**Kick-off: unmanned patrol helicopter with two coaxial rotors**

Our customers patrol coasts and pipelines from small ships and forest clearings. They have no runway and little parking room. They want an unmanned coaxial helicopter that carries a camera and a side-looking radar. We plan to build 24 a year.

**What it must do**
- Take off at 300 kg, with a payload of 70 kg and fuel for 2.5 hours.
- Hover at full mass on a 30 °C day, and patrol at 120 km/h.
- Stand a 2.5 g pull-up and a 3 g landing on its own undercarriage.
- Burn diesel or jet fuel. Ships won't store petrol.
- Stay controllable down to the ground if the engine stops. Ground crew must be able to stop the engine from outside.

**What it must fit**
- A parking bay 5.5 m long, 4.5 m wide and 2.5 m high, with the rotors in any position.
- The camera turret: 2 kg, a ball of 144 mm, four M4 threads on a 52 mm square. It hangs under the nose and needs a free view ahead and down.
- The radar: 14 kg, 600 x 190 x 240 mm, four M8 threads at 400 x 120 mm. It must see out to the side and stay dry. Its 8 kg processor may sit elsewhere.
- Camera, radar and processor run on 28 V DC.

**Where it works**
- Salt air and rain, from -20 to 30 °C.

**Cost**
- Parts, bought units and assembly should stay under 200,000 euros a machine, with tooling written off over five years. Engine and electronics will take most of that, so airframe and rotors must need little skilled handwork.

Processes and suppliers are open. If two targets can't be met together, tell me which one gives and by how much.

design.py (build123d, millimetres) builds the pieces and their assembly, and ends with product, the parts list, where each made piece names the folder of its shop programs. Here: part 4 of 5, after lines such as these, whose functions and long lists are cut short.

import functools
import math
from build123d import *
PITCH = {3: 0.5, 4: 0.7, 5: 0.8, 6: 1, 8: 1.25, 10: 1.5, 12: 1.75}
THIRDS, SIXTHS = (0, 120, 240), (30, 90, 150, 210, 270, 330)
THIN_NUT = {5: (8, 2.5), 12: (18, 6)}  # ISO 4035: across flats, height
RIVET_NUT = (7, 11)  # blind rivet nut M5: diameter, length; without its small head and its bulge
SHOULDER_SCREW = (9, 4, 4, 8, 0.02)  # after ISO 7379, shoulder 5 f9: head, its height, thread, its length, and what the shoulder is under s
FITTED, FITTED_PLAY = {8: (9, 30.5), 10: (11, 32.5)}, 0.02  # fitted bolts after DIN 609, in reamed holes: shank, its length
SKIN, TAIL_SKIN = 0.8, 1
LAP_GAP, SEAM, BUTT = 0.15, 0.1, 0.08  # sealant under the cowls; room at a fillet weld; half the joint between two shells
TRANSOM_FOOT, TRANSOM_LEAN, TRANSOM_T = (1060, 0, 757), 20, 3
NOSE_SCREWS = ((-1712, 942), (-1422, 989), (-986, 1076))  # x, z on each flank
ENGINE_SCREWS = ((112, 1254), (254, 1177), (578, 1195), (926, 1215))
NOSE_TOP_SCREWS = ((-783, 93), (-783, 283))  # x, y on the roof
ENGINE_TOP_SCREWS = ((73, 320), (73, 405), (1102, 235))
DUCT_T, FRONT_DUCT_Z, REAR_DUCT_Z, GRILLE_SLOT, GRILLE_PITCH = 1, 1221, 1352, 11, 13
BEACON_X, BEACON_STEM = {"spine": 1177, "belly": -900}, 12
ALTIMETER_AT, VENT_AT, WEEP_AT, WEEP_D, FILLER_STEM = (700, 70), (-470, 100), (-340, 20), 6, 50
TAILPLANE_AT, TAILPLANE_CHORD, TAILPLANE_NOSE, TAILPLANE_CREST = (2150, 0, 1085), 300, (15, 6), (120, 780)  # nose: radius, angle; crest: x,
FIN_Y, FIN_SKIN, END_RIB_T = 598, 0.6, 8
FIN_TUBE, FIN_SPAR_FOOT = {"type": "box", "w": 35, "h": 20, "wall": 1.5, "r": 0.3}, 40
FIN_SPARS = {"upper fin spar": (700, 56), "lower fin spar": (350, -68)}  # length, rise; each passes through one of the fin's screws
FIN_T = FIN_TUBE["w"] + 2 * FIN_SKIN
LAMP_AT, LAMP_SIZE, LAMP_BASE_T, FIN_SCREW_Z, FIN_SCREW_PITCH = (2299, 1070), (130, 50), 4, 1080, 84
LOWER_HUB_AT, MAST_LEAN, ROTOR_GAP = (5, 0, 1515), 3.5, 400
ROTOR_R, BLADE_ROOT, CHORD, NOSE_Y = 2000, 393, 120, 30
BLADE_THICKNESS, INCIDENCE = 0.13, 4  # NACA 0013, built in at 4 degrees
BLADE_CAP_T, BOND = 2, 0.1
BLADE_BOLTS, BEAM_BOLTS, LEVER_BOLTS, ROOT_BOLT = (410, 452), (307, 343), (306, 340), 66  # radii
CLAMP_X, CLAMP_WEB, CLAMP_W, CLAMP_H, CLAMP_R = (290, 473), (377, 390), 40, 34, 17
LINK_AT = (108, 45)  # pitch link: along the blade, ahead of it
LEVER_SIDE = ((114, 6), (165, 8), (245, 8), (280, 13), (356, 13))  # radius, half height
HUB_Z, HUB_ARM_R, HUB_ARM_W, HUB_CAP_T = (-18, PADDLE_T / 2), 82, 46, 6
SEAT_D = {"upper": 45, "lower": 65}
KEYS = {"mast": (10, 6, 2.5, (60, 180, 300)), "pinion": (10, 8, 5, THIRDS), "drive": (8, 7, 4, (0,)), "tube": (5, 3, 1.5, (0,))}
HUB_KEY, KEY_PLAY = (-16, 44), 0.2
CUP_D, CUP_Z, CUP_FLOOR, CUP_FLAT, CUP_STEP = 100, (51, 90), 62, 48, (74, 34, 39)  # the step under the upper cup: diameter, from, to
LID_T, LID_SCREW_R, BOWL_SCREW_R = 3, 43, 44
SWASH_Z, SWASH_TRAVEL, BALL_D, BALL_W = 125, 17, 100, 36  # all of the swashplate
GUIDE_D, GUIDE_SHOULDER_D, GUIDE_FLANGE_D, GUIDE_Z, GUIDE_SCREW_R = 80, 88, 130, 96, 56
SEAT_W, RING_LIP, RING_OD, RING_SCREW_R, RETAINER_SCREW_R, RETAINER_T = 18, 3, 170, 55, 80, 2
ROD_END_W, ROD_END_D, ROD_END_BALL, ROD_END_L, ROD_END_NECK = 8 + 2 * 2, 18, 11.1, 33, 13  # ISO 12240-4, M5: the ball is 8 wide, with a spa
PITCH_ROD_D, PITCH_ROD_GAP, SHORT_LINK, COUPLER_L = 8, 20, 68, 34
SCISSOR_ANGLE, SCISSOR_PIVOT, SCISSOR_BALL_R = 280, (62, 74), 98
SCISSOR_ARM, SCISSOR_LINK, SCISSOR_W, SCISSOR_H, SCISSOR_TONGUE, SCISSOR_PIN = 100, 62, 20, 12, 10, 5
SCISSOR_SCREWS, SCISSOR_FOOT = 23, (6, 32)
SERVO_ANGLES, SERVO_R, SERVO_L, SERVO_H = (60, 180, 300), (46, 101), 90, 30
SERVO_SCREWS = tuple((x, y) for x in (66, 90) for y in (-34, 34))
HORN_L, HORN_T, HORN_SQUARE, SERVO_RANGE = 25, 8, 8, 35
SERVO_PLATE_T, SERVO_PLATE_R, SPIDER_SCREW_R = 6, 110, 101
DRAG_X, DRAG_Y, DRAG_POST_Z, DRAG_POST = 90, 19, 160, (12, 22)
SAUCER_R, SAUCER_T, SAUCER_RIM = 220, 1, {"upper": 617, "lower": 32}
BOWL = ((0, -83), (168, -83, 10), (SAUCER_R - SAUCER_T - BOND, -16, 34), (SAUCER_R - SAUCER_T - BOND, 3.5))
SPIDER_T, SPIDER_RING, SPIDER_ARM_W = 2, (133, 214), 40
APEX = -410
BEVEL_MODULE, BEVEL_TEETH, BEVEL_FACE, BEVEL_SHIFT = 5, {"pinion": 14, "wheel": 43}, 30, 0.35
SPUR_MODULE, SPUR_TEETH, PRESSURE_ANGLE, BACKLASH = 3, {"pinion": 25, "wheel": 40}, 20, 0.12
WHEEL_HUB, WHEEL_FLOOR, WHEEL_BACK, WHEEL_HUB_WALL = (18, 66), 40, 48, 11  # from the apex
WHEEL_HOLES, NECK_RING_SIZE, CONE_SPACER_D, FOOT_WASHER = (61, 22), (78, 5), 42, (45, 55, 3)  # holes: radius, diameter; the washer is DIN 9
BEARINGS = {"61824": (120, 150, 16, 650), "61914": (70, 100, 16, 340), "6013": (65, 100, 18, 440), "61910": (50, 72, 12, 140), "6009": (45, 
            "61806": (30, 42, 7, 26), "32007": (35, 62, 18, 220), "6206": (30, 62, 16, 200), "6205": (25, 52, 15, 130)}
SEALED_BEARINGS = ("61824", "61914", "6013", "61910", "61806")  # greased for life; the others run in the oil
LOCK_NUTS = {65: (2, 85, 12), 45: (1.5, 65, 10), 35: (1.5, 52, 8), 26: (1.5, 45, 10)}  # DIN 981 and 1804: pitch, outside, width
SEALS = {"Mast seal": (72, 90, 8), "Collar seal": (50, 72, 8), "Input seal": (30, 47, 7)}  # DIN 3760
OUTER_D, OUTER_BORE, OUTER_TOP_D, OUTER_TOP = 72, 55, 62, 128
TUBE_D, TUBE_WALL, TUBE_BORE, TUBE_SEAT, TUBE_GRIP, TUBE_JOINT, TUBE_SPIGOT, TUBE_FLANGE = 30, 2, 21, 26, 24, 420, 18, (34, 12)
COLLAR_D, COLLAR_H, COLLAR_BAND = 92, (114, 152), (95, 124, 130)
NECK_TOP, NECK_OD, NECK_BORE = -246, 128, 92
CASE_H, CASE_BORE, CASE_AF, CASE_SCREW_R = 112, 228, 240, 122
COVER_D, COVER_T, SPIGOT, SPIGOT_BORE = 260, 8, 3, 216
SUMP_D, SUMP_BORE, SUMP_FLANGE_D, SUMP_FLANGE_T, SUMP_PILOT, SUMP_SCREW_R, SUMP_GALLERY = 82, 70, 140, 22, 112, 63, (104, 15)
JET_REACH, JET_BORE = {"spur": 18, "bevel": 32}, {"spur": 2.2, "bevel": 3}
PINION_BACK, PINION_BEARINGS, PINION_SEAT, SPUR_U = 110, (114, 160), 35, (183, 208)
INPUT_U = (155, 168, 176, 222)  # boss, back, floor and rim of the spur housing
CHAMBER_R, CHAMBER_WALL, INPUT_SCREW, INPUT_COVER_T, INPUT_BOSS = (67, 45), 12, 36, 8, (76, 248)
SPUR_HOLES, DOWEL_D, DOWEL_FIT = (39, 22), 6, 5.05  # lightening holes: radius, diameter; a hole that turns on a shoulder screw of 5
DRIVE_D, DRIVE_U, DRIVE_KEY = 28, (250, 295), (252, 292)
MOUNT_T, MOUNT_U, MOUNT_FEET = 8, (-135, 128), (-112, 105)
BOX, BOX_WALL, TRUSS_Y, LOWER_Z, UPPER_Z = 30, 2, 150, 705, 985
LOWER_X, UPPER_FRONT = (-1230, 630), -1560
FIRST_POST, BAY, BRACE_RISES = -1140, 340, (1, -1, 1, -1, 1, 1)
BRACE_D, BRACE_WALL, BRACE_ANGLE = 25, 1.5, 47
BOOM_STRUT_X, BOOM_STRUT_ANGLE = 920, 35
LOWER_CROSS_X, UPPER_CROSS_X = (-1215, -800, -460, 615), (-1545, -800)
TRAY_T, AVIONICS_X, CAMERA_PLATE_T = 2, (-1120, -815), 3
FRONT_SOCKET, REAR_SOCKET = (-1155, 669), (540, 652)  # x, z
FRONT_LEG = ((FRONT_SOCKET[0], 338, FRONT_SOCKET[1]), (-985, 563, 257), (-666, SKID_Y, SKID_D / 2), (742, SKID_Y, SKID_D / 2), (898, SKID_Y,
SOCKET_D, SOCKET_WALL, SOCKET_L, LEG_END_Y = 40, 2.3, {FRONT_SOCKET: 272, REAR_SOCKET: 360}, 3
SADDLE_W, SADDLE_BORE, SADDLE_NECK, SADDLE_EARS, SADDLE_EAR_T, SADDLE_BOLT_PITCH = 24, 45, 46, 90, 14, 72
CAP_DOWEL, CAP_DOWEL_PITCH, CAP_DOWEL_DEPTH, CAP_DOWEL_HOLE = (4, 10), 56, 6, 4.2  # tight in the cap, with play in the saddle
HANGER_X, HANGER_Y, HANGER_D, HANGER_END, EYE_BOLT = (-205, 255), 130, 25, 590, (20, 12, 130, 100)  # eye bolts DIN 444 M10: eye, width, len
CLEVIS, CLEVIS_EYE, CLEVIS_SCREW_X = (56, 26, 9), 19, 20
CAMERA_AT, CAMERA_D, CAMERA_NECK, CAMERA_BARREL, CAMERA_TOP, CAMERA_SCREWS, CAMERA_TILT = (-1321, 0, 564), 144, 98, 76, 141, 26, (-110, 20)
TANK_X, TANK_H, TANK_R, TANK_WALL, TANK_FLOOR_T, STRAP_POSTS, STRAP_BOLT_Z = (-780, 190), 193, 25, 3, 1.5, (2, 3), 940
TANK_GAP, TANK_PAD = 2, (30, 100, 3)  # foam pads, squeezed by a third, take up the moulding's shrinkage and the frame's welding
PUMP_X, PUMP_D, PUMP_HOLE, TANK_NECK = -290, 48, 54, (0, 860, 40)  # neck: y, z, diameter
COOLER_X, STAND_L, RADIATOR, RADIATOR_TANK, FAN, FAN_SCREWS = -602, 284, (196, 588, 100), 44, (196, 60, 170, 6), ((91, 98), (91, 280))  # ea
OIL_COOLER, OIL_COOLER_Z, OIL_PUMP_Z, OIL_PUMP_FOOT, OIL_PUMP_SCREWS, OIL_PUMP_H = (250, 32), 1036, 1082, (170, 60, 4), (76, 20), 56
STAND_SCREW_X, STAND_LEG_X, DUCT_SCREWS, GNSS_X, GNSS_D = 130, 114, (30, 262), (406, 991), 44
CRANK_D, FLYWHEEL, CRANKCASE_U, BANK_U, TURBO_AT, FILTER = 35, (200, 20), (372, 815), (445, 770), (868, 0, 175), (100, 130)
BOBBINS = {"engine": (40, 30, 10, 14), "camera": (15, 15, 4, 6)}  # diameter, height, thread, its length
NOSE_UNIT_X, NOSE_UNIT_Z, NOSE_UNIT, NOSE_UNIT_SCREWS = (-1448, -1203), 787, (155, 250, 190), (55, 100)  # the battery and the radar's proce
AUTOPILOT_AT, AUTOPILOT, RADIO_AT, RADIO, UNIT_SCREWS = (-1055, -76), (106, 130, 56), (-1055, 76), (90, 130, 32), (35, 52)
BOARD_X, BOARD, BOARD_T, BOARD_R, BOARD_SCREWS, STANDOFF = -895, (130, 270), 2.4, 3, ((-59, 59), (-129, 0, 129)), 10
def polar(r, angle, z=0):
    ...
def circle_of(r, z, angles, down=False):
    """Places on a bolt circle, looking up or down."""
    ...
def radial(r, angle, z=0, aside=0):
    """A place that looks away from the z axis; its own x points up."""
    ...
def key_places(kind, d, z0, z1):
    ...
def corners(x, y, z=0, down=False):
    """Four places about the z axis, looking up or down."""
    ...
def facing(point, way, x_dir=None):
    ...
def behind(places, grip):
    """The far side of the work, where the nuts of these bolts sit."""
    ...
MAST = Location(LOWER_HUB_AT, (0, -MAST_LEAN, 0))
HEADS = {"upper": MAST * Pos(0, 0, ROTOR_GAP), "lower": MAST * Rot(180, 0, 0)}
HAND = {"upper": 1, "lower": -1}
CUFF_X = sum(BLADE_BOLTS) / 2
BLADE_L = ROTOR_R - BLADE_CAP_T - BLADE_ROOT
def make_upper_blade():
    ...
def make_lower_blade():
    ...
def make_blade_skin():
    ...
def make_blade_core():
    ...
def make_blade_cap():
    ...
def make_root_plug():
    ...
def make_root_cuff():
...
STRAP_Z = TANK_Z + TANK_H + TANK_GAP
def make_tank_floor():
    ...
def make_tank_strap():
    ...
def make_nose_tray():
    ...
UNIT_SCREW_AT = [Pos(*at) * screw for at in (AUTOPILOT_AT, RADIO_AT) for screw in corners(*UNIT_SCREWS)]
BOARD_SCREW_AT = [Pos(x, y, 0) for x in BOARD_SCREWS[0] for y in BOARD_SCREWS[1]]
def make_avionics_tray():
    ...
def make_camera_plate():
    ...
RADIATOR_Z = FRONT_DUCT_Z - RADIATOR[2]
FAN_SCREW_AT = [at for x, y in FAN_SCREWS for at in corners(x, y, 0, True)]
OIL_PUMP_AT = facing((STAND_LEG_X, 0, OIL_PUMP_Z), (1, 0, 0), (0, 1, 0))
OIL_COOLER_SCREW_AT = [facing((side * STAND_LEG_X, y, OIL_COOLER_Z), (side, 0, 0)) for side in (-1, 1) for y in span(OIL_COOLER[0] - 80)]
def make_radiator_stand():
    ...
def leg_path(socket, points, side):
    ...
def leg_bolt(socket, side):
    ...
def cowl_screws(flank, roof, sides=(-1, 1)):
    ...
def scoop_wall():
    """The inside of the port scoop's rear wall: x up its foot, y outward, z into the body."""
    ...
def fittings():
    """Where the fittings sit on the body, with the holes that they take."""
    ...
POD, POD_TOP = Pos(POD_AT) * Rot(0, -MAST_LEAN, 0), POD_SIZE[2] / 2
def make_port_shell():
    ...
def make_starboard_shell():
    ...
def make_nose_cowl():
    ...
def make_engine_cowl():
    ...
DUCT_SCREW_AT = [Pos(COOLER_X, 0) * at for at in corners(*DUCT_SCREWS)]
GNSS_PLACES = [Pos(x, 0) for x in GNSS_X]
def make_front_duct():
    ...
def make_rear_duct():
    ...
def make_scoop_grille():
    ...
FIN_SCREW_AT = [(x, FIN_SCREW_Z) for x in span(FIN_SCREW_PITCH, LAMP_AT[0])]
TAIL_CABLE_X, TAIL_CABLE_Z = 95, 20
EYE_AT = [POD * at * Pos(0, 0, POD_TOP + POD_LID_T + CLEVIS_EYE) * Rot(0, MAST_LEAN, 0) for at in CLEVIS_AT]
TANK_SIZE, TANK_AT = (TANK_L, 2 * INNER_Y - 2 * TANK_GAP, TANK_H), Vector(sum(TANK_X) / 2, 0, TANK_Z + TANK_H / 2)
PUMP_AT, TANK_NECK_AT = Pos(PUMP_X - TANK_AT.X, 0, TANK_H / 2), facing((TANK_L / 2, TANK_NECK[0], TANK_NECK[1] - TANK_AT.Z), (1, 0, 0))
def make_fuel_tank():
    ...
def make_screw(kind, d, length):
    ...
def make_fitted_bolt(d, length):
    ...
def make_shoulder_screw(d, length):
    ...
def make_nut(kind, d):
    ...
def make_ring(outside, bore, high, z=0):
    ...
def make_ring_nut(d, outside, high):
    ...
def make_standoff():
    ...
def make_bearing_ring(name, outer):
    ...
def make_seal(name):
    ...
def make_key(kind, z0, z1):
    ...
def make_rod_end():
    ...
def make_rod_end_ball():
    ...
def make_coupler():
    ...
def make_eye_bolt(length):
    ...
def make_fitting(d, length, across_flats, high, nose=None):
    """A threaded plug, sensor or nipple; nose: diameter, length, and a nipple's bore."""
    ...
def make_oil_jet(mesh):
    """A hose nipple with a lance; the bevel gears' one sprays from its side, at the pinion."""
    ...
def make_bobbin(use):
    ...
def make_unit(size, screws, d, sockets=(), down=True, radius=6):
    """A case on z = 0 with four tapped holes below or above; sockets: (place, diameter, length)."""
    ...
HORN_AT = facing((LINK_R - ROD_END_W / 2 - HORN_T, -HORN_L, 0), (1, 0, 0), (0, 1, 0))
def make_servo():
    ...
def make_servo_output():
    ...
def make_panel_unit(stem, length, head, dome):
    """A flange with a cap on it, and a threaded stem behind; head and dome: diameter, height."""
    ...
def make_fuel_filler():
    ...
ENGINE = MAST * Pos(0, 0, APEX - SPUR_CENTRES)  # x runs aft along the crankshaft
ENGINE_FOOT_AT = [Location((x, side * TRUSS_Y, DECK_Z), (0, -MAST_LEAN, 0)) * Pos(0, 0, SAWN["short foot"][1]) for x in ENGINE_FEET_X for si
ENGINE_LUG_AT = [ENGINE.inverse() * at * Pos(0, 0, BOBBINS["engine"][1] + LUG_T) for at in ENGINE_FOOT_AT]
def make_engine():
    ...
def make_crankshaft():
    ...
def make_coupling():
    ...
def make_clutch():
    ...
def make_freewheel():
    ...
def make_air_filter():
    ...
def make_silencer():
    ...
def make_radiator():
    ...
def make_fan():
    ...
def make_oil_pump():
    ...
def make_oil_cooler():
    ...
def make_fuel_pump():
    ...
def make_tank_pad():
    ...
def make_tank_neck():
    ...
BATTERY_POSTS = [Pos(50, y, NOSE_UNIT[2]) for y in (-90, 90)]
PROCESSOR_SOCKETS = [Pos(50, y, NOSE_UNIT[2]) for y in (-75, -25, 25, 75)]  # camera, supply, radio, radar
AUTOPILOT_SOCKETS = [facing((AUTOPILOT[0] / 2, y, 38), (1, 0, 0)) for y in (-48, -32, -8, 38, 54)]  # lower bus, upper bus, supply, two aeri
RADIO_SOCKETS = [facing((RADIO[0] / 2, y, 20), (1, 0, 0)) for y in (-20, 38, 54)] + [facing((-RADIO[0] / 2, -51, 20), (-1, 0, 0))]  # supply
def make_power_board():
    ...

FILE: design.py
# ---- Places of the copies, and the words of the product's tables
AT, BOUGHT = {}, {}
SIDES, HERE = (-1, 1), [Location()]
X, Y, Z = Vector(1, 0, 0), Vector(0, 1, 0), Vector(0, 0, 1)


def made(name, piece, places=HERE):
    AT[name] = places
    return [at * piece for at in places]


def bought(name, sold_as, piece, places=HERE, grams=None, material=None, finish=None, threads=()):
    BOUGHT[name] = {"bought": sold_as, **{key: value for key, value in (("grams", grams), ("material", material), ("finish", finish), ("threads", threads)) if value}}
    return made(name, piece, places)


def screws(name, kind, d, length, places, finish=None, lock="thread lock"):
    """For tapped holes."""
    return bought(name, f"{kind} M{d}x{length} {lock}", make_screw(kind, d, length), places, finish=finish)


def bolts(name, d, length, places, finish=None):
    """For through holes and self-locking nuts."""
    return bought(name, f"ISO4017 M{d}x{length} 10.9", make_screw("ISO4017", d, length), places, finish=finish)


def fitted_bolts(name, d, length, places):
    shank, plain = FITTED[d]
    return bought(name, f"fitted bolt M{d}x{length} 10.9, shank {shank} x {plain}", make_fitted_bolt(d, length), places, None, "alloy steel 42CrMo4", "zinc steel", thread(True, d, [Pos(0, 0, -plain)], length - plain))


def nuts(name, kind, d, places):
    return bought(name, f"{kind} M{d}", make_nut(kind, d), places)


def rivet_nuts(name, places):
    return bought(name, "blind rivet nut M5", make_ring(RIVET_NUT[0], 5, RIVET_NUT[1], -RIVET_NUT[1]), places, 1, "aluminium", None, thread(False, 5, HERE, RIVET_NUT[1]))


def ring_nuts(name, d, sizes, places, material="steel"):
    pitch, outside, high = sizes
    return bought(name, f"slotted lock nut M{d}x{pitch}, with thread lock", make_ring_nut(d, outside, high), places, None, material, None, thread(False, d, [Pos(0, 0, high)], high, pitch))


def bearing(name, size, places, outer):
    kind = "tapered roller bearing" if size == "32007" else "ball bearing"
    return bought(name, f"{kind} {size}{'-2RS' * (size in SEALED_BEARINGS)}", make_bearing_ring(size, outer), places, BEARINGS[size][3] // 2, "steel")


def keys(name, kind, ends, places):
    return bought(name, "parallel key DIN 6885 {}x{}x{:g}".format(*KEYS[kind][:2], ends[1] - ends[0]), make_key(kind, *ends), places, None, "alloy steel 42CrMo4")


def seal(name, places):
    return bought(name, "shaft seal DIN 3760 {}x{}x{}".format(*SEALS[name]), make_seal(name), places, 25, "rubber FKM", "black rubber")


def fitting(name, sold_as, d, pitch, length, across_flats, high, nose, places):
    return bought(name, f"{sold_as} M{d}x{pitch}", make_fitting(d, length, across_flats, high, nose), places, None, "steel", None, thread(True, d, HERE, length, pitch))


def oil_jet(name, mesh, at):
    return bought(name, f"oil jet M12x1.5 with hose nipple, orifice {JET_BORE[mesh]}", make_oil_jet(mesh), [at], None, "steel", None, thread(True, 12, HERE, 10, 1.5))


def panel_unit(name, sold_as, stem, pitch, length, head, dome, places, grams, finish):
    return bought(name, sold_as, make_panel_unit(stem, length, head, dome), places, grams, "PC", finish, thread(True, stem, HERE, length, pitch))


def eye_bolts(name, length, places):
    return bought(name, f"eye bolt DIN 444 LB M10x{length} 8.8", make_eye_bolt(length), places, None, "steel", "blackened steel", thread(True, 10, [Pos(0, 0, length)], length - EYE_BOLT[1]))


def rod_ends(name, pairs):
    """Each housing sits on the first ball of a pair and points at the second."""
    places = [facing(a.position, way(a), b.position - a.position) for a, b in pairs]
    return bought(name, ROD_END, make_rod_end(), places, 9, "steel", None, thread(True, 5, [facing((ROD_END_NECK, 0, 0), -X)], ROD_END_L - ROD_END_NECK))


def thread(male, d, places, length, pitch=None):
    return [{"male": male, "d": d, "pitch": pitch or PITCH[d], "from": at.position, "to": (at * Pos(0, 0, -length)).position} for at in places]


def way(at, direction=Z):
    return (at * Pos(direction)).position - at.position


def each(frames, places):
    return [frame * at for frame in frames for at in places]


def of(name, part=0, parts=1):
    """The copies of a piece, or one of so many equal shares of them."""
    count = len(AT[name]) // parts
    return [f"{name}-{part * count + k + 1}" for k in range(count)]


def all_of(names, part=0, parts=1):
    return [copy for name in names.split(", ") for copy in of(name, part, parts)]


def place_of(copy):
    name, number = copy.rsplit("-", 1)
    return AT[name][int(number) - 1]


def fit(names, part=0, parts=1, direction=Z, travel=70):
    """Steps that bring these pieces in, one kind after the other, each copy from a direction of its own frame."""
    found = {}
    for copy in all_of(names, part, parts):
        found.setdefault((copy.rsplit("-", 1)[0], tuple(round(v, 6) for v in way(place_of(copy), direction))), []).append(copy)
    return [put(copies, Vector(source), travel) for (_, source), copies in found.items()]


def put(copies, source=Z, travel=300):
    return {"put": [copies] if isinstance(copies, str) else copies, "from": source, "travel": travel}


def group(name, first, *steps):
    return {"group": name, "steps": [{"put": [first] if isinstance(first, str) else first}, *flat(steps)]}


def flat(items):
    return [step for item in items for step in (flat(item) if isinstance(item, (list, tuple)) else [item])]


def joined(kind, first, second, parts=1):
    """Joins every copy of the first pieces to every copy of the second, within each share."""
    return [[a, b, kind] for part in range(parts) for a in all_of(first, part, parts) for b in all_of(second, part, parts)]


def joint(name, kind, on, at, axis=Z, **more):
    return {"name": name, "type": kind, "on": on, "moves": name, "at": at.position, "axis": way(at, axis), **more}


def cable(d, *route, finish="black rubber"):
    """A cable through these corners, each rounded to three and a half diameters."""
    points = [Vector(p) for p in flat([list(p) if isinstance(p, list) else Vector(p) for p in route])]
    ways = [(b - a).normalized() for a, b in zip(points, points[1:])]
    through = [(points[0], ways[0])]
    for corner, a, b in zip(points[1:], ways, ways[1:]):
        back = 3.5 * d * math.tan(math.radians(a.get_angle(b)) / 2)
        through += [(corner - a * back, a), (corner + b * back, b)] if back > 0.5 else [(corner, b)]
    return {"d": d, "finish": finish, "through": [["frame", point, heading] for point, heading in (*through, (points[-1], ways[-1]))]}


def leaving(at, length, straight):
    """The end of a socket or nipple of this length, and a point straight ahead of it."""
    return [(at * Pos(0, 0, length)).position, (at * Pos(0, 0, length + straight)).position]


def entering(at, length, straight):
    return leaving(at, length, straight)[::-1]


def within(frame, *points):
    return [(frame * Pos(point)).position for point in points]


def inside(plane, sag):
    """Where a nut sits behind the skin."""
    return plane.offset(-SKIN - sag).location * Rot(180, 0, 0)


if __name__ == "__main__":
    ROD_END, SERVO = "rod end M5 male, ball 8 wide, with two spacers 5 x 7 x 2", "servo actuator 28 V 20 N m brushless CAN"
    CAMERA, DIESEL = "camera turret 28 V 25 W with pan and tilt servo motors, slip ring and Ethernet video", "V4 turbo-diesel piston motor 55 kW 4000 rpm with 28 V starter-generator, header tank and 1.4 bar cap"
    heads, upper, lower = list(HEADS.values()), [HEADS["upper"]], [HEADS["lower"]]
    arms, pads = each(heads, [Rot(0, 0, a) for a in THIRDS]), each(heads, [Rot(0, 0, a) for a in SERVO_ANGLES])
    swashes, saucers = each(heads, [Pos(0, 0, SWASH_Z)]), {rotor: MAST * Pos(0, 0, h) for rotor, h in SAUCER_RIM.items()}
    on_mast = lambda h: [MAST * Pos(0, 0, h)]
    pinion, drive = MAST * PINION_AXIS * Rot(0, 0, 180 / BEVEL_TEETH["pinion"]), MAST * INPUT_AXIS * Rot(0, 0, -180 / BEVEL_TEETH["pinion"] * SPUR_TEETH["wheel"] / SPUR_TEETH["pinion"])
    spur_case = MAST * PINION_AXIS

    # Scissors: the knee lies where arm and link meet
    reach = Vector(SCISSOR_BALL_R, SWASH_Z) - Vector(SCISSOR_PIVOT)
    arm_angle = math.degrees(math.atan2(reach.Y, reach.X) - math.acos((SCISSOR_ARM**2 + reach.length**2 - SCISSOR_LINK**2) / (2 * SCISSOR_ARM * reach.length)))
    shin = reach - polar(SCISSOR_ARM, arm_angle)
    pivots = each(heads, [SCISSOR_PLANE * Pos(*SCISSOR_PIVOT)])
    knees = each(pivots, [Pos(polar(SCISSOR_ARM, arm_angle)) * Rot(0, 0, math.degrees(math.atan2(shin.Y, shin.X)))])

    # Balls of the rod ends, two to a link, each looking toward the head of its screw
    pitch_balls = each(arms, [facing((*LINK_AT, 0), -X), radial(LINK_R, LINK_ANGLE, SWASH_Z)])
    servo_balls = each(pads, [radial(LINK_R, 0, SERVO_Z), radial(LINK_R, 0, SWASH_Z + FIXED_BALL_Z)])
    drag_balls = each(heads, [radial(DRAG_X, 0, DRAG_POST_Z, DRAG_Y), radial(DRAG_X, 0, SWASH_Z + FIXED_BALL_Z, DRAG_LUG_Y)])
    scissor_balls = each(swashes, [SCISSOR_BALL])
    both_ways = lambda balls: [(balls[k], balls[k ^ 1]) for k in range(len(balls))]
    middles = lambda balls: [facing((a.position + b.position) / 2, b.position - a.position) for a, b in zip(balls[::2], balls[1::2])]
    on_shank = lambda name, start: each(AT[name], [facing((start - THIN_NUT[5][1], 0, 0), X)])
    on_ball = [Pos(0, 0, ROD_END_W / 2)]

    root_bolts = each(arms, [Pos(ROOT_BOLT, 0, HUB_Z[0]) * Rot(180, 0, 0)])
    beam_bolts, weight_bolts = (each(arms, [Pos(x, 0, -CLAMP_H / 2) * Rot(180, 0, 0)]) for x in BEAM_BOLTS)
    blade_bolts = each(arms, [Pos(x, 0, -CLAMP_H / 2) * Rot(180, 0, 0) for x in BLADE_BOLTS])
    lever_bolts = each(arms, [Pos(x, LINK_AT[1], -LEVER_SIDE[-1][1]) * Rot(180, 0, 0) for x in LEVER_BOLTS])
    root_parts = [arm * Pos(CUFF_X, 0, 0) * Rot(180 * (k > 2), 0, 180 * (k > 2)) for k, arm in enumerate(arms)]
    blades = [arm * Rot(INCIDENCE * HAND[rotor], 0, 0) for rotor, head in HEADS.items() for arm in each([head], [Rot(0, 0, a) for a in THIRDS])]
    blade_middles, turned_over = each(blades, [Pos(BLADE_ROOT + BLADE_L / 2, 0, 0)]), Rot(0, 180, 0)
    strap_bolts = [facing((POST_X[k], side * OUTER_Y, STRAP_BOLT_Z), Y * side) for k in STRAP_POSTS for side in SIDES]
    tank_pads = [*(facing((POST_X[k], side * INNER_Y, TANK_AT.Z), -Y * side, X) for k in STRAP_POSTS for side in SIDES),
                 *(facing((x + side * TANK_GAP, 0, FLOOR_Z + 35), -X * side, Z) for x, side in zip(TANK_X, SIDES)), *(facing((POST_X[k], 0, STRAP_Z), -Z, X) for k in STRAP_POSTS)]
    sockets = [facing((socket[0], -length / 2, socket[1]), X, Y) for socket, length in SOCKET_L.items()]
    saddles = [facing((x, side * y, z), Y, Z) for (x, z), y in SADDLE_Y.items() for side in SIDES]
    saddle_caps = each(saddles, [Rot(0, 0, 180)])
    leg_bolts = [leg_bolt(socket, side) for side in SIDES for socket in (FRONT_SOCKET, REAR_SOCKET)]
    stand, tank, camera, transom = Pos(COOLER_X, 0, 0), Pos(TANK_AT), Pos(CAMERA_AT), TRANSOM.location
    nose_units = [Pos(x, 0, NOSE_UNIT_Z) for x in NOSE_UNIT_X]
    nose_unit_threads = thread(False, 6, corners(*NOSE_UNIT_SCREWS, 0, True), 15)
    lid, board = POD * Pos(0, 0, POD_TOP), Pos(BOARD_X, 0, DECK_Z + STANDOFF)
    hanger_ends = [Pos(x, side * HANGER_Y, HANGER_END) for x in HANGER_X for side in SIDES]

    hanger_bolts = each(EYE_AT, [facing((0, -CLEVIS[1] / 2, 0), -Y)])
    lamps = [facing((LAMP_AT[0], side * (FIN_Y + FIN_T / 2), LAMP_AT[1]), Y * side, -X * side) for side in SIDES]
    fins = [Pos(0, side * FIN_Y, 0) for side in SIDES]
    spars = {name: Pos(x, 0, z) * Rot(0, -rise, 0) * Pos(-FIN_SPAR_FOOT, 0, 0) for (name, (_, rise)), (x, z) in zip(FIN_SPARS.items(), FIN_SCREW_AT)}
    nose_screws, engine_screws = cowl_screws(NOSE_SCREWS, NOSE_TOP_SCREWS), cowl_screws(ENGINE_SCREWS, ENGINE_TOP_SCREWS)
    cowl_nuts = [at.location for side in SIDES for at in cowl_screws(NOSE_SCREWS + ENGINE_SCREWS, NOSE_TOP_SCREWS + ENGINE_TOP_SCREWS, (side,))]
    on_skin = {name: at for name, (at, _) in fittings().items()}
    grommets = [on_skin[name].offset(-SKIN / 2).location for name in ("Tank vent", "Radar cable")] + [Pos(TAILPLANE_AT) * Pos(TAIL_CABLE_X, 0, TAIL_CABLE_Z)]
    wall, run = scoop_wall().offset(BOND), POST_L * math.tan(math.radians(BRACE_ANGLE))
    grilles = [wall.location, Plane(Vector(wall.origin.X, -wall.origin.Y, wall.origin.Z), *(Vector(v.X, -v.Y, v.Z) * k for v, k in ((wall.x_dir, 1), (wall.z_dir, -1)))).offset(-DUCT_T).location]
    skid_tips = [leg_path(FRONT_SOCKET, FRONT_LEG, side)[-2:] for side in SIDES]
    standing = lambda at: at * Rot(0, 90, 0)  # a sawn foot with its first cut uppermost

    assembly = Compound(children=[
        *made("Lower longeron", make_lower_longeron(), [Pos(LOWER_X[0], side * TRUSS_Y, LOWER_Z) for side in SIDES]),  # Lower longeron
        *made("Upper longeron", make_upper_longeron(), [Pos(UPPER_FRONT, side * TRUSS_Y, UPPER_Z) for side in SIDES]),  # Upper longeron
        *made("Post", make_post(), [Pos(x, side * TRUSS_Y, FLOOR_Z) * Rot(0, -90, 0) for side in SIDES for x in POST_X]),  # Post
        *made("Brace", make_brace(), [Pos(x + (BAY - rise * run) / 2, side * TRUSS_Y, FLOOR_Z) * Rot(0, 0, 90 - 90 * rise) * Rot(0, BRACE_ANGLE - 90, 0) for side in SIDES for x, rise in zip(POST_X, BRACE_RISES)]),  # Brace
        *made("Lower cross tube", make_cross_tube(), [Pos(x, -INNER_Y, LOWER_Z) * Rot(0, 0, 90) for x in (*HANGER_X, *LOWER_CROSS_X)]),  # Lower cross tube
        *made("Upper cross tube", make_cross_tube(), [Pos(x, -INNER_Y, UPPER_Z) * Rot(0, 0, 90) for x in UPPER_CROSS_X]),  # Upper cross tube
        *made("Boom strut", make_boom_strut(), [Pos(BOOM_STRUT_X, side * TRUSS_Y, DECK_Z) * Rot(0, -BOOM_STRUT_ANGLE, 0) for side in SIDES]),  # Boom strut
        *made("Short foot", make_short_foot(), [standing(at) for side in (0, 1) for at in (MAST * Pos(0, 0, MOUNT_H) * FOOT_AT[side], *ENGINE_FOOT_AT[side::2])]),  # Short foot
        *made("Tall foot", make_tall_foot(), [standing(MAST * Pos(0, 0, MOUNT_H) * at) for at in FOOT_AT[2:]]),  # Tall foot
        *made("Hanger post", make_hanger_post(), each(hanger_ends, [Rot(0, -90, 0)])),  # Hanger post
        *made("Front skid socket", make_front_skid_socket(), sockets[:1]),  # Front skid socket
        *made("Skid socket", make_skid_socket(), sockets[1:]),  # Skid socket
        *made("Front socket saddle", make_front_socket_saddle(), saddles[:2]),  # Front socket saddle
        *made("Socket saddle", make_socket_saddle(), saddles[2:]),  # Socket saddle
        *made("Saddle liner", make_saddle_liner(), each(saddles, [Pos(0, 0, -SADDLE_W / 2) * Rot(0, -90, 0)])),  # Saddle liner
        *made("Saddle cap", make_saddle_cap(), saddle_caps),  # Saddle cap
        *bought("Cap dowel", "ISO2338 {}x{}".format(*CAP_DOWEL), make_ring(CAP_DOWEL[0], 0, CAP_DOWEL[1]), each(saddle_caps, [at * Pos(0, 0, -CAP_DOWEL_DEPTH) for at in CAP_DOWEL_AT])),  # Cap dowel
        *screws("Saddle bolt", "ISO4762", 6, 30, each(saddle_caps, SADDLE_BOLT_AT)),  # Saddle bolt
        *made("Crush sleeve", make_crush_sleeve(), [standing(at) for at in strap_bolts]),  # Crush sleeve
        *made("Front former", make_front_former()),  # Front former
        *made("Middle former", make_middle_former()),  # Middle former
        *made("Rear former", make_rear_former()),  # Rear former
        *made("Transom", make_transom(), [transom]),  # Transom
        *made("Tank floor", make_tank_floor(), [Pos(TANK_AT.X, 0, FLOOR_Z)]),  # Tank floor
        *made("Camera plate", make_camera_plate(), [Pos(*CAMERA_AT[:2], FLOOR_Z)]),  # Camera plate
        *rivet_nuts("Frame nut", [Pos(x, side * TRUSS_Y, DECK_Z) for x in TRAY_SCREW_X for side in SIDES]),  # Frame nut
        *screws("Tray screw", "ISO4762", 5, 12, each(AT["Frame nut"], [Pos(0, 0, TRAY_T)])),  # Tray screw
        *made("Nose tray", make_nose_tray(), each(nose_units, [Pos(0, 0, -TRAY_T)])),  # Nose tray
        *made("Avionics tray", make_avionics_tray(), [Pos(0, 0, DECK_Z)]),  # Avionics tray

        *made("Fuel tank", make_fuel_tank(), [tank]),  # Fuel tank
        *bought("Fuel pump", "in-tank fuel pump 24 V 70 W with filter, vent and level sender", make_fuel_pump(), [tank * PUMP_AT], 700, "acetal", "black plastic"),  # Fuel pump
        *bought("Pump grommet", "tank grommet 48 x 54", make_ring(PUMP_HOLE + 0.5, PUMP_D - 0.5, 10, -10), AT["Fuel pump"], 8, "rubber NBR", "black rubber"),  # Pump grommet
        *bought("Tank neck", "spin-weld hose neck 32", make_tank_neck(), [tank * TANK_NECK_AT], 20, "HDPE", "white plastic"),  # Tank neck
        *made("Tank strap", make_tank_strap(), [Pos(POST_X[k], 0, STRAP_Z) for k in STRAP_POSTS]),  # Tank strap
        *bought("Tank pad", "self-adhesive foam pad {} x {} x {}".format(*TANK_PAD), make_tank_pad(), tank_pads, 2, "foam", "black rubber"),  # Tank pad
        *bolts("Strap bolt", 5, 40, strap_bolts),  # Strap bolt
        *nuts("Strap nut", "ISO10511", 5, behind(strap_bolts, BOX + TRAY_T)),  # Strap nut
        *made("Radiator stand", make_radiator_stand(), [stand]),  # Radiator stand
        *bought("Radiator", "water radiator {1} x {0} x {2}".format(*RADIATOR), make_radiator(), [stand * Pos(0, 0, RADIATOR_Z)], 7000, "aluminium", "black paint", thread(False, 5, FAN_SCREW_AT, 12) + thread(False, 4, corners(*DUCT_SCREWS, RADIATOR[2]), 10)),  # Radiator
        *bought("Fan", "triple radiator fan 28 V 750 W with thermostat, 0.6 m3/s at 450 Pa", make_fan(), [stand * Pos(0, 0, RADIATOR_Z - TRAY_T)], 3300, "PA6-GF30", "black plastic"),  # Fan
        *screws("Fan screw", "ISO4762", 5, 16, each([AT["Fan"][0] * Pos(0, 0, -FAN[3])], FAN_SCREW_AT)),  # Fan screw
        *bought("Oil cooler", "oil cooler 250 x 224 x 32", make_oil_cooler(), [stand * Pos(0, 0, OIL_COOLER_Z)], 1300, "aluminium", "black paint", thread(False, 5, each([Pos(0, 0, -OIL_COOLER_Z)], [at * Pos(0, 0, -TRAY_T) for at in OIL_COOLER_SCREW_AT]), 12)),  # Oil cooler
        *screws("Oil cooler screw", "ISO4762", 5, 12, each([stand], OIL_COOLER_SCREW_AT)),  # Oil cooler screw
        *bought("Oil pump", "twin gear oil pump 28 V 70 W, 4 l/min at 3 bar", make_oil_pump(), [stand * OIL_PUMP_AT], 1300, "aluminium", "black paint"),  # Oil pump
        *nuts("Oil pump nut", "CLINCH", 5, each(AT["Oil pump"], corners(*OIL_PUMP_SCREWS, -TRAY_T, True))),  # Oil pump nut
        *screws("Oil pump screw", "ISO4762", 5, 10, each(AT["Oil pump"], corners(*OIL_PUMP_SCREWS, OIL_PUMP_FOOT[2]))),  # Oil pump screw
        *made("Front duct", make_front_duct()),  # Front duct
        *screws("Duct screw", "ISO7380", 4, 8, each([Pos(0, 0, FRONT_DUCT_Z + DUCT_T)], DUCT_SCREW_AT), "blackened steel"),  # Duct screw
        *panel_unit("Satellite aerial", "active GNSS aerial, stud mount", BEACON_STEM, 1.75, 12, (GNSS_D, 3), (GNSS_D - 4, 9), each([Pos(0, 0, REAR_DUCT_Z + DUCT_T)], GNSS_PLACES), 50, "black plastic"),  # Satellite aerial
        *nuts("Satellite aerial nut", "ISO4035", BEACON_STEM, behind(AT["Satellite aerial"], DUCT_T)),  # Satellite aerial nut

        *bought("Battery", "LiFePO4 battery 25.6 V 40 Ah with 60 W heater, thermistor, protection and 150 A fuse", make_unit(NOSE_UNIT, NOSE_UNIT_SCREWS, 6, [(at, 18, 14) for at in BATTERY_POSTS]), nose_units[:1], 10500, "ABS", "dark grey plastic", nose_unit_threads),  # Battery
        *bought("Radar processor", "radar processor and video recorder 28 V 60 W, with Ethernet switch and fused outlets", make_unit(NOSE_UNIT, NOSE_UNIT_SCREWS, 6, [(at, 18, 14) for at in PROCESSOR_SOCKETS]), nose_units[1:], 8000, "aluminium", "light grey paint", nose_unit_threads),  # Radar processor
        *screws("Nose unit screw", "ISO4762", 6, 12, each(nose_units, corners(*NOSE_UNIT_SCREWS, -TRAY_T, True)), lock="nylon patch"),  # Nose unit screw
        *bought("Autopilot", "autopilot 12 V 10 W, dual processor with inertial sensors, barometer, GNSS and three CAN ports", make_unit(AUTOPILOT, UNIT_SCREWS, 4, [(at, 10, 8) for at in AUTOPILOT_SOCKETS]), [Pos(*AUTOPILOT_AT, DECK_Z + TRAY_T)], 980, "aluminium", "red paint", thread(False, 4, corners(*UNIT_SCREWS, 0, True), 10)),  # Autopilot
        *bought("Radio", "video and data link radio 12 V 8 W 840 MHz, Ethernet and CAN", make_unit(RADIO, UNIT_SCREWS, 4, [(at, 10, 8) for at in RADIO_SOCKETS]), [Pos(*RADIO_AT, DECK_Z + TRAY_T)], 450, "aluminium", "dark grey paint", thread(False, 4, corners(*UNIT_SCREWS, 0, True), 10)),  # Radio
        *screws("Avionics screw", "ISO4762", 4, 10, behind(each([Pos(0, 0, DECK_Z)], UNIT_SCREW_AT), 0)),  # Avionics screw
        *bought("Standoff", f"STANDOFF M3x{STANDOFF}", make_standoff(), each([board * Pos(0, 0, -STANDOFF)], BOARD_SCREW_AT)),  # Standoff
        *made("Power board", make_power_board(), [board]),  # Power board
        *screws("Board screw", "ISO4762", 3, 8, each([board * Pos(0, 0, BOARD_T)], BOARD_SCREW_AT)),  # Board screw

        *made("Gearbox mount", make_gearbox_mount(), on_mast(MOUNT_H)),  # Gearbox mount
        *screws("Mount bolt", "ISO4017", 10, 20, each(on_mast(MOUNT_H + MOUNT_T), FOOT_AT)),  # Mount bolt
        *made("Gearbox case", make_gearbox_case(), [MAST]),  # Gearbox case
        *made("Bottom cover", make_bottom_cover(), [MAST]),  # Bottom cover
        *screws("Bottom cover screw", "ISO4762", 6, 30, each([MAST], circle_of(CASE_SCREW_R, MOUNT_H, CASE_SCREWS, True))),  # Bottom cover screw
        *made("Top cover", make_top_cover(), [MAST]),  # Top cover
        *screws("Top cover screw", "ISO4762", 6, 20, each([MAST], circle_of(CASE_SCREW_R, CASE_TOP + COVER_T, CASE_SCREWS))),  # Top cover screw
        *made("Sump", make_sump(), [MAST]),  # Sump
        *screws("Sump screw", "ISO4762", 6, 30, each([MAST], circle_of(SUMP_SCREW_R, SUMP_TOP - SUMP_FLANGE_T, SIXTHS, True))),  # Sump screw
        *fitting("Sight glass", "oil sight glass", 12, 1.5, 6, 17, 6, None, [MAST * SIGHT_AT]),  # Sight glass
        *fitting("Speed pickup", "magnetic speed pickup", 12, 1.5, 9, 17, 5, (10, 16), each([MAST], PICKUP_AT)),  # Speed pickup
        *fitting("Oil filler", "filler plug with breather", 12, 1.5, 10, 17, 6, (14, 8), [MAST * FILL_AT]),  # Oil filler
        *oil_jet("Oil jet", "bevel", MAST * BEVEL_JET_AT),  # Oil jet
        *oil_jet("Spur oil jet", "spur", spur_case * SPUR_JET_AT),  # Spur oil jet
        *fitting("Oil nipple", "hose nipple", 12, 1.5, 12, 17, 5, (10, 15, 8), [MAST * OIL_OUT_AT, spur_case * SCAVENGE_AT]),  # Oil nipple
        *fitting("Drain plug", "magnetic drain plug", 8, 1, 12, 11, 5, None, [MAST * DRAIN_AT, spur_case * SPUR_DRAIN_AT]),  # Drain plug
        *made("Spur housing", make_spur_housing(), [spur_case]),  # Spur housing
        *screws("Spur housing screw", "ISO4762", 6, 55, each([spur_case * Pos(0, 0, INPUT_U[2])], INPUT_SCREW_AT)),  # Spur housing screw
        *bought("Cover dowel", f"ISO2338 {DOWEL_D}x20", make_ring(DOWEL_D, 0, 20), each([spur_case * Pos(0, 0, INPUT_U[3] - 14)], RIM_DOWEL_AT)),  # Cover dowel
        *made("Spur cover", make_spur_cover(), [spur_case]),  # Spur cover
        *screws("Spur cover screw", "ISO4762", 5, 20, each([spur_case * Pos(0, 0, INPUT_U[3] + INPUT_COVER_T)], RIM_SCREW_AT)),  # Spur cover screw
        *made("Bevel pinion", make_bevel_pinion(), [pinion]),  # Bevel pinion
        *bearing("Pinion bearing cone", "32007", [pinion * Pos(0, 0, u) for u in PINION_BEARINGS], False),  # Pinion bearing cone
        *bearing("Pinion bearing cup", "32007", AT["Pinion bearing cone"], True),  # Pinion bearing cup
        *made("Cone spacer", make_cone_spacer(), [pinion]),  # Cone spacer
        *keys("Pinion key", "pinion", PINION_KEY, each([pinion], key_places("pinion", PINION_SEAT, *PINION_KEY))),  # Pinion key
        *made("Spur wheel", make_spur_wheel(), [pinion]),  # Spur wheel
        *ring_nuts("Pinion nut", PINION_SEAT, LOCK_NUTS[PINION_SEAT], [pinion * Pos(0, 0, SPUR_U[1])]),  # Pinion nut
        *made("Input shaft", make_input_shaft(), [drive]),  # Input shaft
        *bearing("Input front bearing inner", "6205", [drive * Pos(0, 0, INPUT_FRONT_U)], False),  # Input front bearing inner
        *bearing("Input front bearing outer", "6205", AT["Input front bearing inner"], True),  # Input front bearing outer
        *bearing("Input rear bearing inner", "6206", [drive * Pos(0, 0, INPUT_U[3])], False),  # Input rear bearing inner
        *bearing("Input rear bearing outer", "6206", AT["Input rear bearing inner"], True),  # Input rear bearing outer
        *seal("Input seal", [drive * Pos(0, 0, INPUT_BOSS[1] - SEALS["Input seal"][2])]),  # Input seal
        *keys("Drive key", "drive", DRIVE_KEY, each([drive], key_places("drive", DRIVE_D, *DRIVE_KEY))),  # Drive key
        *made("Outer shaft", make_outer_shaft(), [MAST]),  # Outer shaft
        *made("Outer shaft wheel", make_outer_shaft_wheel(), on_mast(APEX)),  # Outer shaft wheel
        *made("Inner shaft", make_inner_shaft(), [MAST]),  # Inner shaft
        *made("Inner shaft wheel", make_inner_shaft_wheel(), [MAST * Pos(0, 0, APEX) * Rot(180, 0, 0)]),  # Inner shaft wheel
        *keys("Wheel key", "mast", WHEEL_KEY, each([MAST], key_places("mast", SEAT_D["upper"], *INNER_KEYS[0]) + key_places("mast", SEAT_D["lower"], *OUTER_KEYS[0]))),  # Wheel key
        *keys("Hub key", "mast", HUB_KEY, [HEADS[rotor] * at for rotor in HEADS for at in key_places("mast", SEAT_D[rotor], *HUB_KEY)]),  # Hub key
        *ring_nuts("Outer shaft nut", SEAT_D["lower"], LOCK_NUTS[SEAT_D["lower"]], behind(on_mast(APEX + WHEEL_HUB[0]), 0) + on_mast(-HUB_Z[0])),  # Outer shaft nut
        *ring_nuts("Inner shaft nut", SEAT_D["upper"], LOCK_NUTS[SEAT_D["upper"]], behind(on_mast(INNER_NUT_H), 0) + on_mast(ROTOR_GAP + CUP_FLOOR)),  # Inner shaft nut
        *bearing("Thrust bearing inner", "6013", on_mast(OUTER_BEARING_H), False),  # Thrust bearing inner
        *bearing("Thrust bearing outer", "6013", on_mast(OUTER_BEARING_H), True),  # Thrust bearing outer
        *made("Neck ring", make_neck_ring(), [MAST]),  # Neck ring
        *bearing("Neck bearing inner", "61914", on_mast(NECK_BEARING_H), False),  # Neck bearing inner
        *bearing("Neck bearing outer", "61914", AT["Neck bearing inner"], True),  # Neck bearing outer
        *bearing("Foot bearing inner", "6009", on_mast(INNER_BEARING_H), False),  # Foot bearing inner
        *bearing("Foot bearing outer", "6009", on_mast(INNER_BEARING_H), True),  # Foot bearing outer
        *made("Foot bearing ring", make_foot_bearing_ring(), on_mast(INNER_BEARING_H)),  # Foot bearing ring
        *bought("Foot washer", "support washer DIN 988 {}x{}x{}".format(*FOOT_WASHER), make_ring(FOOT_WASHER[1], FOOT_WASHER[0] + 0.1, FOOT_WASHER[2]), on_mast(INNER_NUT_H), None, "spring steel"),  # Foot washer
        *made("Mast tube", make_mast_tube(), [MAST]),  # Mast tube
        *made("Mast tube foot", make_mast_tube_foot(), [MAST]),  # Mast tube foot
        *made("Mast tube head", make_mast_tube_head(), [MAST]),  # Mast tube head
        *keys("Tube key", "tube", TUBE_KEYS[0], [MAST * at for ends in TUBE_KEYS for at in key_places("tube", TUBE_SEAT, *ends)]),  # Tube key
        *ring_nuts("Mast tube nut", TUBE_SEAT, LOCK_NUTS[TUBE_SEAT], behind(on_mast(SUMP_FLOOR - TUBE_GRIP), 0) + on_mast(ROTOR_GAP + GUIDE_Z + TUBE_GRIP)),  # Mast tube nut
        *made("Mast collar", make_mast_collar(), [MAST]),  # Mast collar
        *screws("Collar screw", "ISO4026", 5, 16, each([MAST], [at * Pos(0, 0, 16 - (COLLAR_D - OUTER_TOP_D) / 2) for at in COLLAR_SCREW_AT])),  # Collar screw
        *bearing("Collar bearing inner", "61910", on_mast(COLLAR_BEARING_H), False),  # Collar bearing inner
        *bearing("Collar bearing outer", "61910", on_mast(COLLAR_BEARING_H), True),  # Collar bearing outer
        *seal("Collar seal", on_mast(COLLAR_H[1] - SEALS["Collar seal"][2])),  # Collar seal
        *seal("Mast seal", on_mast(NECK_TOP + 1)),  # Mast seal

        *bought("Freewheel", "sprag freewheel 200 N m, bore 28", make_freewheel(), [drive], 1000, "steel"),  # Freewheel
        *bought("Clutch", "centrifugal clutch 200 N m, engaging at 1800 rpm", make_clutch(), [ENGINE * Rot(0, 90, 0)], 4200, "steel"),  # Clutch
        *bought("Coupling", "flexible pin coupling 200 N m", make_coupling(), AT["Clutch"], 900, "aluminium", "black paint"),  # Coupling
        *bought("Engine", DIESEL, make_engine(), [ENGINE], 46400, "aluminium", "dark grey paint"),  # Engine
        *bought("Crankshaft", DIESEL, make_crankshaft(), [ENGINE], 6000, "steel"),  # Crankshaft
        *bought("Air filter", "clamp-on air filter, neck 50", make_air_filter(), [ENGINE * facing((TURBO_AT[0], -70, TURBO_AT[2]), -Y)], 300, "rubber NBR", "red plastic"),  # Air filter

        *bought("Engine mount", "rubber bobbin 40 x 30 M10", make_bobbin("engine"), ENGINE_FOOT_AT, 90, "rubber NR", "black rubber", thread(True, 10, HERE, 14) + thread(False, 10, [Pos(0, 0, BOBBINS["engine"][1])], 14)),  # Engine mount
        *screws("Engine bolt", "ISO4017", 10, 25, each([ENGINE], ENGINE_LUG_AT)),  # Engine bolt
        *bought("Silencer", "stainless silencer, twin outlet", make_silencer(), [transom], 2400, "stainless steel", "black paint", thread(False, 6, SILENCER_SCREW_AT, 8)),  # Silencer
        *screws("Silencer screw", "ISO7380", 6, 10, each([transom * Pos(0, 0, TRANSOM_T)], SILENCER_SCREW_AT)),  # Silencer screw

        *made("Upper hub", make_upper_hub(), upper),  # Upper hub
        *made("Lower hub", make_lower_hub(), lower),  # Lower hub
        *made("Upper hub cap", make_upper_hub_cap(), each(upper, [Pos(0, 0, HUB_Z[1])])),  # Upper hub cap
        *made("Lower hub cap", make_lower_hub_cap(), each(lower, [Pos(0, 0, HUB_Z[1])])),  # Lower hub cap
        *made("Flexbeam", make_flexbeam(), arms),  # Flexbeam
        *fitted_bolts("Root bolt", 10, 50, root_bolts),  # Root bolt
        *nuts("Root nut", "ISO10511", 10, behind(root_bolts, HUB_Z[1] - HUB_Z[0] + HUB_CAP_T)),  # Root nut
        *made("Blade clamp", make_blade_clamp(), arms),  # Blade clamp
        *fitted_bolts("Beam bolt", 8, 45, beam_bolts),  # Beam bolt
        *fitted_bolts("Balance bolt", 8, 60, weight_bolts),  # Balance bolt
        *nuts("Beam nut", "ISO10511", 8, behind([at for pair in zip(beam_bolts, weight_bolts) for at in pair], CLAMP_H)),  # Beam nut
        *made("Pitch lever", make_pitch_lever(), each(arms, [Pos(0, LINK_AT[1], 0)])),  # Pitch lever
        *bolts("Lever bolt", 6, 35, lever_bolts),  # Lever bolt
        *nuts("Lever nut", "ISO10511", 6, behind(lever_bolts, 2 * LEVER_SIDE[-1][1])),  # Lever nut
        *made("Upper blade", make_upper_blade(), arms[:3]),  # Upper blade
        *made("Lower blade", make_lower_blade(), arms[3:]),  # Lower blade
        *made("Blade core", make_blade_core(), blade_middles),  # Blade core
        *made("Blade skin", make_blade_skin(), each(blade_middles, [*HERE, turned_over])),  # Blade skin
        *made("Blade cap", make_blade_cap(), each(blades, [Pos(BLADE_ROOT + BLADE_L, 0, 0), Pos(BLADE_ROOT, 0, 0) * turned_over])),  # Blade cap
        *made("Root plug", make_root_plug(), root_parts),  # Root plug
        *made("Root cuff", make_root_cuff(), root_parts),  # Root cuff
        *fitted_bolts("Blade bolt", 10, 50, blade_bolts),  # Blade bolt
        *nuts("Blade nut", "ISO10511", 10, behind(blade_bolts, CLAMP_H)),  # Blade nut
        *made("Upper drive cup", make_upper_drive_cup(), upper),  # Upper drive cup
        *made("Lower drive cup", make_lower_drive_cup(), lower),  # Lower drive cup
        *made("Cup lid", make_cup_lid(), upper),  # Cup lid
        *screws("Lid screw", "ISO7380", 4, 10, each(upper, circle_of(LID_SCREW_R, CUP_Z[1] + LID_T, THIRDS))),  # Lid screw
        *bearing("Tube bearing inner", "61806", on_mast(ROTOR_GAP + TUBE_BEARING_Z), False),  # Tube bearing inner
        *bearing("Tube bearing outer", "61806", AT["Tube bearing inner"], True),  # Tube bearing outer

        *made("Upper guide", make_upper_guide(), upper),  # Upper guide
        *made("Lower guide", make_lower_guide(), lower),  # Lower guide
        *made("Servo plate", make_servo_plate(), each(heads, [Pos(0, 0, PLATE_Z[0])])),  # Servo plate
        *screws("Upper guide screw", "ISO4762", 6, 14, each(upper, circle_of(GUIDE_SCREW_R, PLATE_Z[0], GUIDE_SCREWS, True))),  # Upper guide screw
        *screws("Lower guide screw", "ISO4762", 6, 30, each(lower, circle_of(GUIDE_SCREW_R, PLATE_Z[0], GUIDE_SCREWS, True))),  # Lower guide screw
        *bought("Servo", SERVO, make_servo(), each(pads, [Pos(0, 0, SERVO_Z)]), 520, "aluminium", "black paint", thread(False, 5, [Pos(x, y, SERVO_H / 2) for x, y in SERVO_SCREWS], 10)),  # Servo
        *bought("Servo output", SERVO, make_servo_output(), AT["Servo"], None, "steel", None, thread(False, 5, [HORN_AT * Pos(0, 0, HORN_T - 0.2)], 11.8)),  # Servo output
        *screws("Servo screw", "ISO4762", 5, 14, each(heads, [Pos(0, 0, PLATE_Z[1]) * at for at in SERVO_SCREW_AT])),  # Servo screw
        *made("Servo horn", make_servo_horn(), each(AT["Servo"], [HORN_AT])),  # Servo horn
        *screws("Horn screw", "ISO7380", 5, 10, each(AT["Servo horn"], [Pos(0, 0, HORN_T)])),  # Horn screw
        *screws("Pinch screw", "ISO4762", 4, 16, each(AT["Servo horn"], [PINCH_AT])),  # Pinch screw
        *made("Drag post", make_drag_post(), each(heads, [Pos(DRAG_FACE, DRAG_Y, DRAG_POST_Z)])),  # Drag post
        *screws("Post screw", "ISO4762", 5, 16, each(heads, [Pos(0, 0, PLATE_Z[1]) * at for at in POST_SCREW_AT])),  # Post screw
        *made("Swash ball", make_swash_ball(), swashes),  # Swash ball
        *made("Fixed ring", make_fixed_ring(), swashes),  # Fixed ring
        *made("Seat cap", make_seat_cap(), swashes),  # Seat cap
        *screws("Seat screw", "ISO7380", 4, 20, each(swashes, circle_of(RING_SCREW_R, -SWASH_W / 2 - RING_LIP, SIXTHS, True))),  # Seat screw
        *bearing("Swash bearing inner", "61824", each(swashes, [Pos(0, 0, -SWASH_W / 2)]), False),  # Swash bearing inner
        *bearing("Swash bearing outer", "61824", AT["Swash bearing inner"], True),  # Swash bearing outer
        *made("Turning ring", make_turning_ring(), swashes),  # Turning ring
        *made("Bearing retainer", make_bearing_retainer(), each(swashes, [Pos(0, 0, SWASH_W / 2)])),  # Bearing retainer
        *screws("Retainer screw", "ISO7380", 4, 10, each(swashes, circle_of(RETAINER_SCREW_R, SWASH_W / 2 + RETAINER_T, range(0, 360, 60)))),  # Retainer screw
        *made("Pitch rod", make_pitch_rod(), each(arms, [Pos(*LINK_AT, 0)])),  # Pitch rod
        *rod_ends("Pitch rod end", both_ways(pitch_balls)),  # Pitch rod end
        *bought("Pitch ball", ROD_END, make_rod_end_ball(), pitch_balls, None, "steel"),  # Pitch ball
        *nuts("Pitch rod nut", "ISO4035", 5, on_shank("Pitch rod end", PITCH_ROD_GAP)),  # Pitch rod nut
        *screws("Pitch ball screw", "ISO4762", 5, 20, each(pitch_balls, on_ball)),  # Pitch ball screw
        *bought("Servo coupler", f"coupling nut M5x{COUPLER_L}", make_coupler(), middles(servo_balls), 9, "steel", None, thread(False, 5, [Pos(0, 0, COUPLER_L / 2)], COUPLER_L)),  # Servo coupler
        *rod_ends("Servo rod end", both_ways(servo_balls)),  # Servo rod end
        *bought("Servo ball", ROD_END, make_rod_end_ball(), servo_balls, None, "steel"),  # Servo ball
        *nuts("Servo rod nut", "ISO4035", 5, on_shank("Servo rod end", (SHORT_LINK - COUPLER_L) / 2)),  # Servo rod nut
        *screws("Servo ball screw", "ISO4762", 5, 20, each(servo_balls, on_ball)),  # Servo ball screw
        *bought("Drag coupler", f"coupling nut M5x{COUPLER_L}", make_coupler(), middles(drag_balls), 9, "steel", None, thread(False, 5, [Pos(0, 0, COUPLER_L / 2)], COUPLER_L)),  # Drag coupler
        *rod_ends("Drag rod end", both_ways(drag_balls)),  # Drag rod end
        *bought("Drag ball", ROD_END, make_rod_end_ball(), drag_balls, None, "steel"),  # Drag ball
        *nuts("Drag rod nut", "ISO4035", 5, on_shank("Drag rod end", (SHORT_LINK - COUPLER_L) / 2)),  # Drag rod nut
        *screws("Drag ball screw", "ISO4762", 5, 20, each(drag_balls, on_ball)),  # Drag ball screw
        *made("Scissor lug", make_scissor_lug(), pivots),  # Scissor lug
        *screws("Lug screw", "ISO7380", 4, 12, each(heads, [radial(CUP_FLAT + SCISSOR_FOOT[0], SCISSOR_ANGLE, z) for z in SCISSOR_SCREW_Z])),  # Lug screw
        *made("Scissor arm", make_scissor_arm(), each(pivots, [Rot(0, 0, arm_angle)])),  # Scissor arm
        *bought("Scissor screw", f"shoulder screw {SCISSOR_PIN} x {SCISSOR_W}, M4, class 12.9", make_shoulder_screw(SCISSOR_PIN, SCISSOR_W), each(AT["Scissor arm"], [Pos(x, 0, SCISSOR_W / 2) for x in (0, SCISSOR_ARM)]), None, "alloy steel 42CrMo4", "blackened steel", thread(True, 4, [Pos(0, 0, -SCISSOR_W)], SHOULDER_SCREW[3])),  # Scissor screw
        *nuts("Scissor nut", "ISO10511", 4, behind(AT["Scissor screw"], SCISSOR_W)),  # Scissor nut
        *made("Scissor link", make_scissor_link(), knees),  # Scissor link
        *rod_ends("Scissor rod end", list(zip(scissor_balls, knees))),  # Scissor rod end
        *bought("Scissor ball", ROD_END, make_rod_end_ball(), scissor_balls, None, "steel"),  # Scissor ball
        *nuts("Scissor rod nut", "ISO4035", 5, on_shank("Scissor rod end", PITCH_ROD_GAP)),  # Scissor rod nut
        *screws("Scissor ball screw", "ISO4762", 5, 20, each(scissor_balls, on_ball)),  # Scissor ball screw

        *made("Upper dome", make_upper_dome(), [saucers["upper"]]),  # Upper dome
        *made("Upper bowl", make_upper_bowl(), [saucers["upper"]]),  # Upper bowl
        *made("Saucer spider", make_saucer_spider(), each(upper, [Pos(0, 0, PLATE_Z[1])])),  # Saucer spider
        *nuts("Spider nut", "CLINCH", 5, each(upper, circle_of(SPIDER_SCREW_R, PLATE_Z[1] + SPIDER_T, THIRDS))),  # Spider nut
        *screws("Spider screw", "ISO4762", 5, 12, each(upper, circle_of(SPIDER_SCREW_R, PLATE_Z[0], THIRDS, True))),  # Spider screw
        *made("Lower dome", make_lower_dome(), [saucers["lower"]]),  # Lower dome
        *made("Lower bowl", make_lower_bowl(), [saucers["lower"]]),  # Lower bowl
        *screws("Bowl screw", "ISO7380", 4, 8, each([saucers["lower"]], circle_of(BOWL_SCREW_R, BOWL[0][1] + SAUCER_T, THIRDS))),  # Bowl screw
        *nuts("Bowl nut", "CLINCH", 3, behind(each([saucers["lower"]], SAUCER_SCREW_AT), 2 * SAUCER_T + BOND + 0.03)),  # Bowl nut
        *screws("Dome screw", "ISO7380", 3, 5, each([saucers["lower"]], SAUCER_SCREW_AT)),  # Dome screw

        *made("Port shell", make_port_shell()),  # Port shell
        *made("Starboard shell", make_starboard_shell()),  # Starboard shell
        *rivet_nuts("Cowl nut", cowl_nuts),  # Cowl nut
        *made("Scoop grille", make_scoop_grille(), grilles),  # Scoop grille
        *made("Nose cowl", make_nose_cowl()),  # Nose cowl
        *screws("Nose cowl screw", "ISO7380", 5, 10, [at.offset(SKIN + LAP_GAP).location for at in nose_screws]),  # Nose cowl screw
        *made("Engine cowl", make_engine_cowl()),  # Engine cowl
        *screws("Engine cowl screw", "ISO7380", 5, 10, [at.offset(SKIN + LAP_GAP).location for at in engine_screws]),  # Engine cowl screw
        *made("Rear duct", make_rear_duct()),  # Rear duct
        *bought("Fuel filler", "flush fuel filler with cap, hose 32", make_fuel_filler(), [on_skin["Fuel filler"].offset(-0.08).location], 220, "aluminium", "aluminium", thread(True, FILLER_STEM, HERE, 22, 1.5)),  # Fuel filler
        *ring_nuts("Filler nut", FILLER_STEM, (1.5, 62, 8), [inside(on_skin["Fuel filler"], 1.33)], "aluminium"),  # Filler nut
        *panel_unit("Beacon", "anti-collision LED beacon 28 V 8 W", BEACON_STEM, 1.75, 14, (32, 10), (22, 26), [on_skin[name].location for name in ("Spine beacon", "Belly beacon")], 60, "white plastic"),  # Beacon
        *nuts("Beacon nut", "ISO4035", BEACON_STEM, [inside(on_skin[name], 0.06) for name in ("Spine beacon", "Belly beacon")]),  # Beacon nut
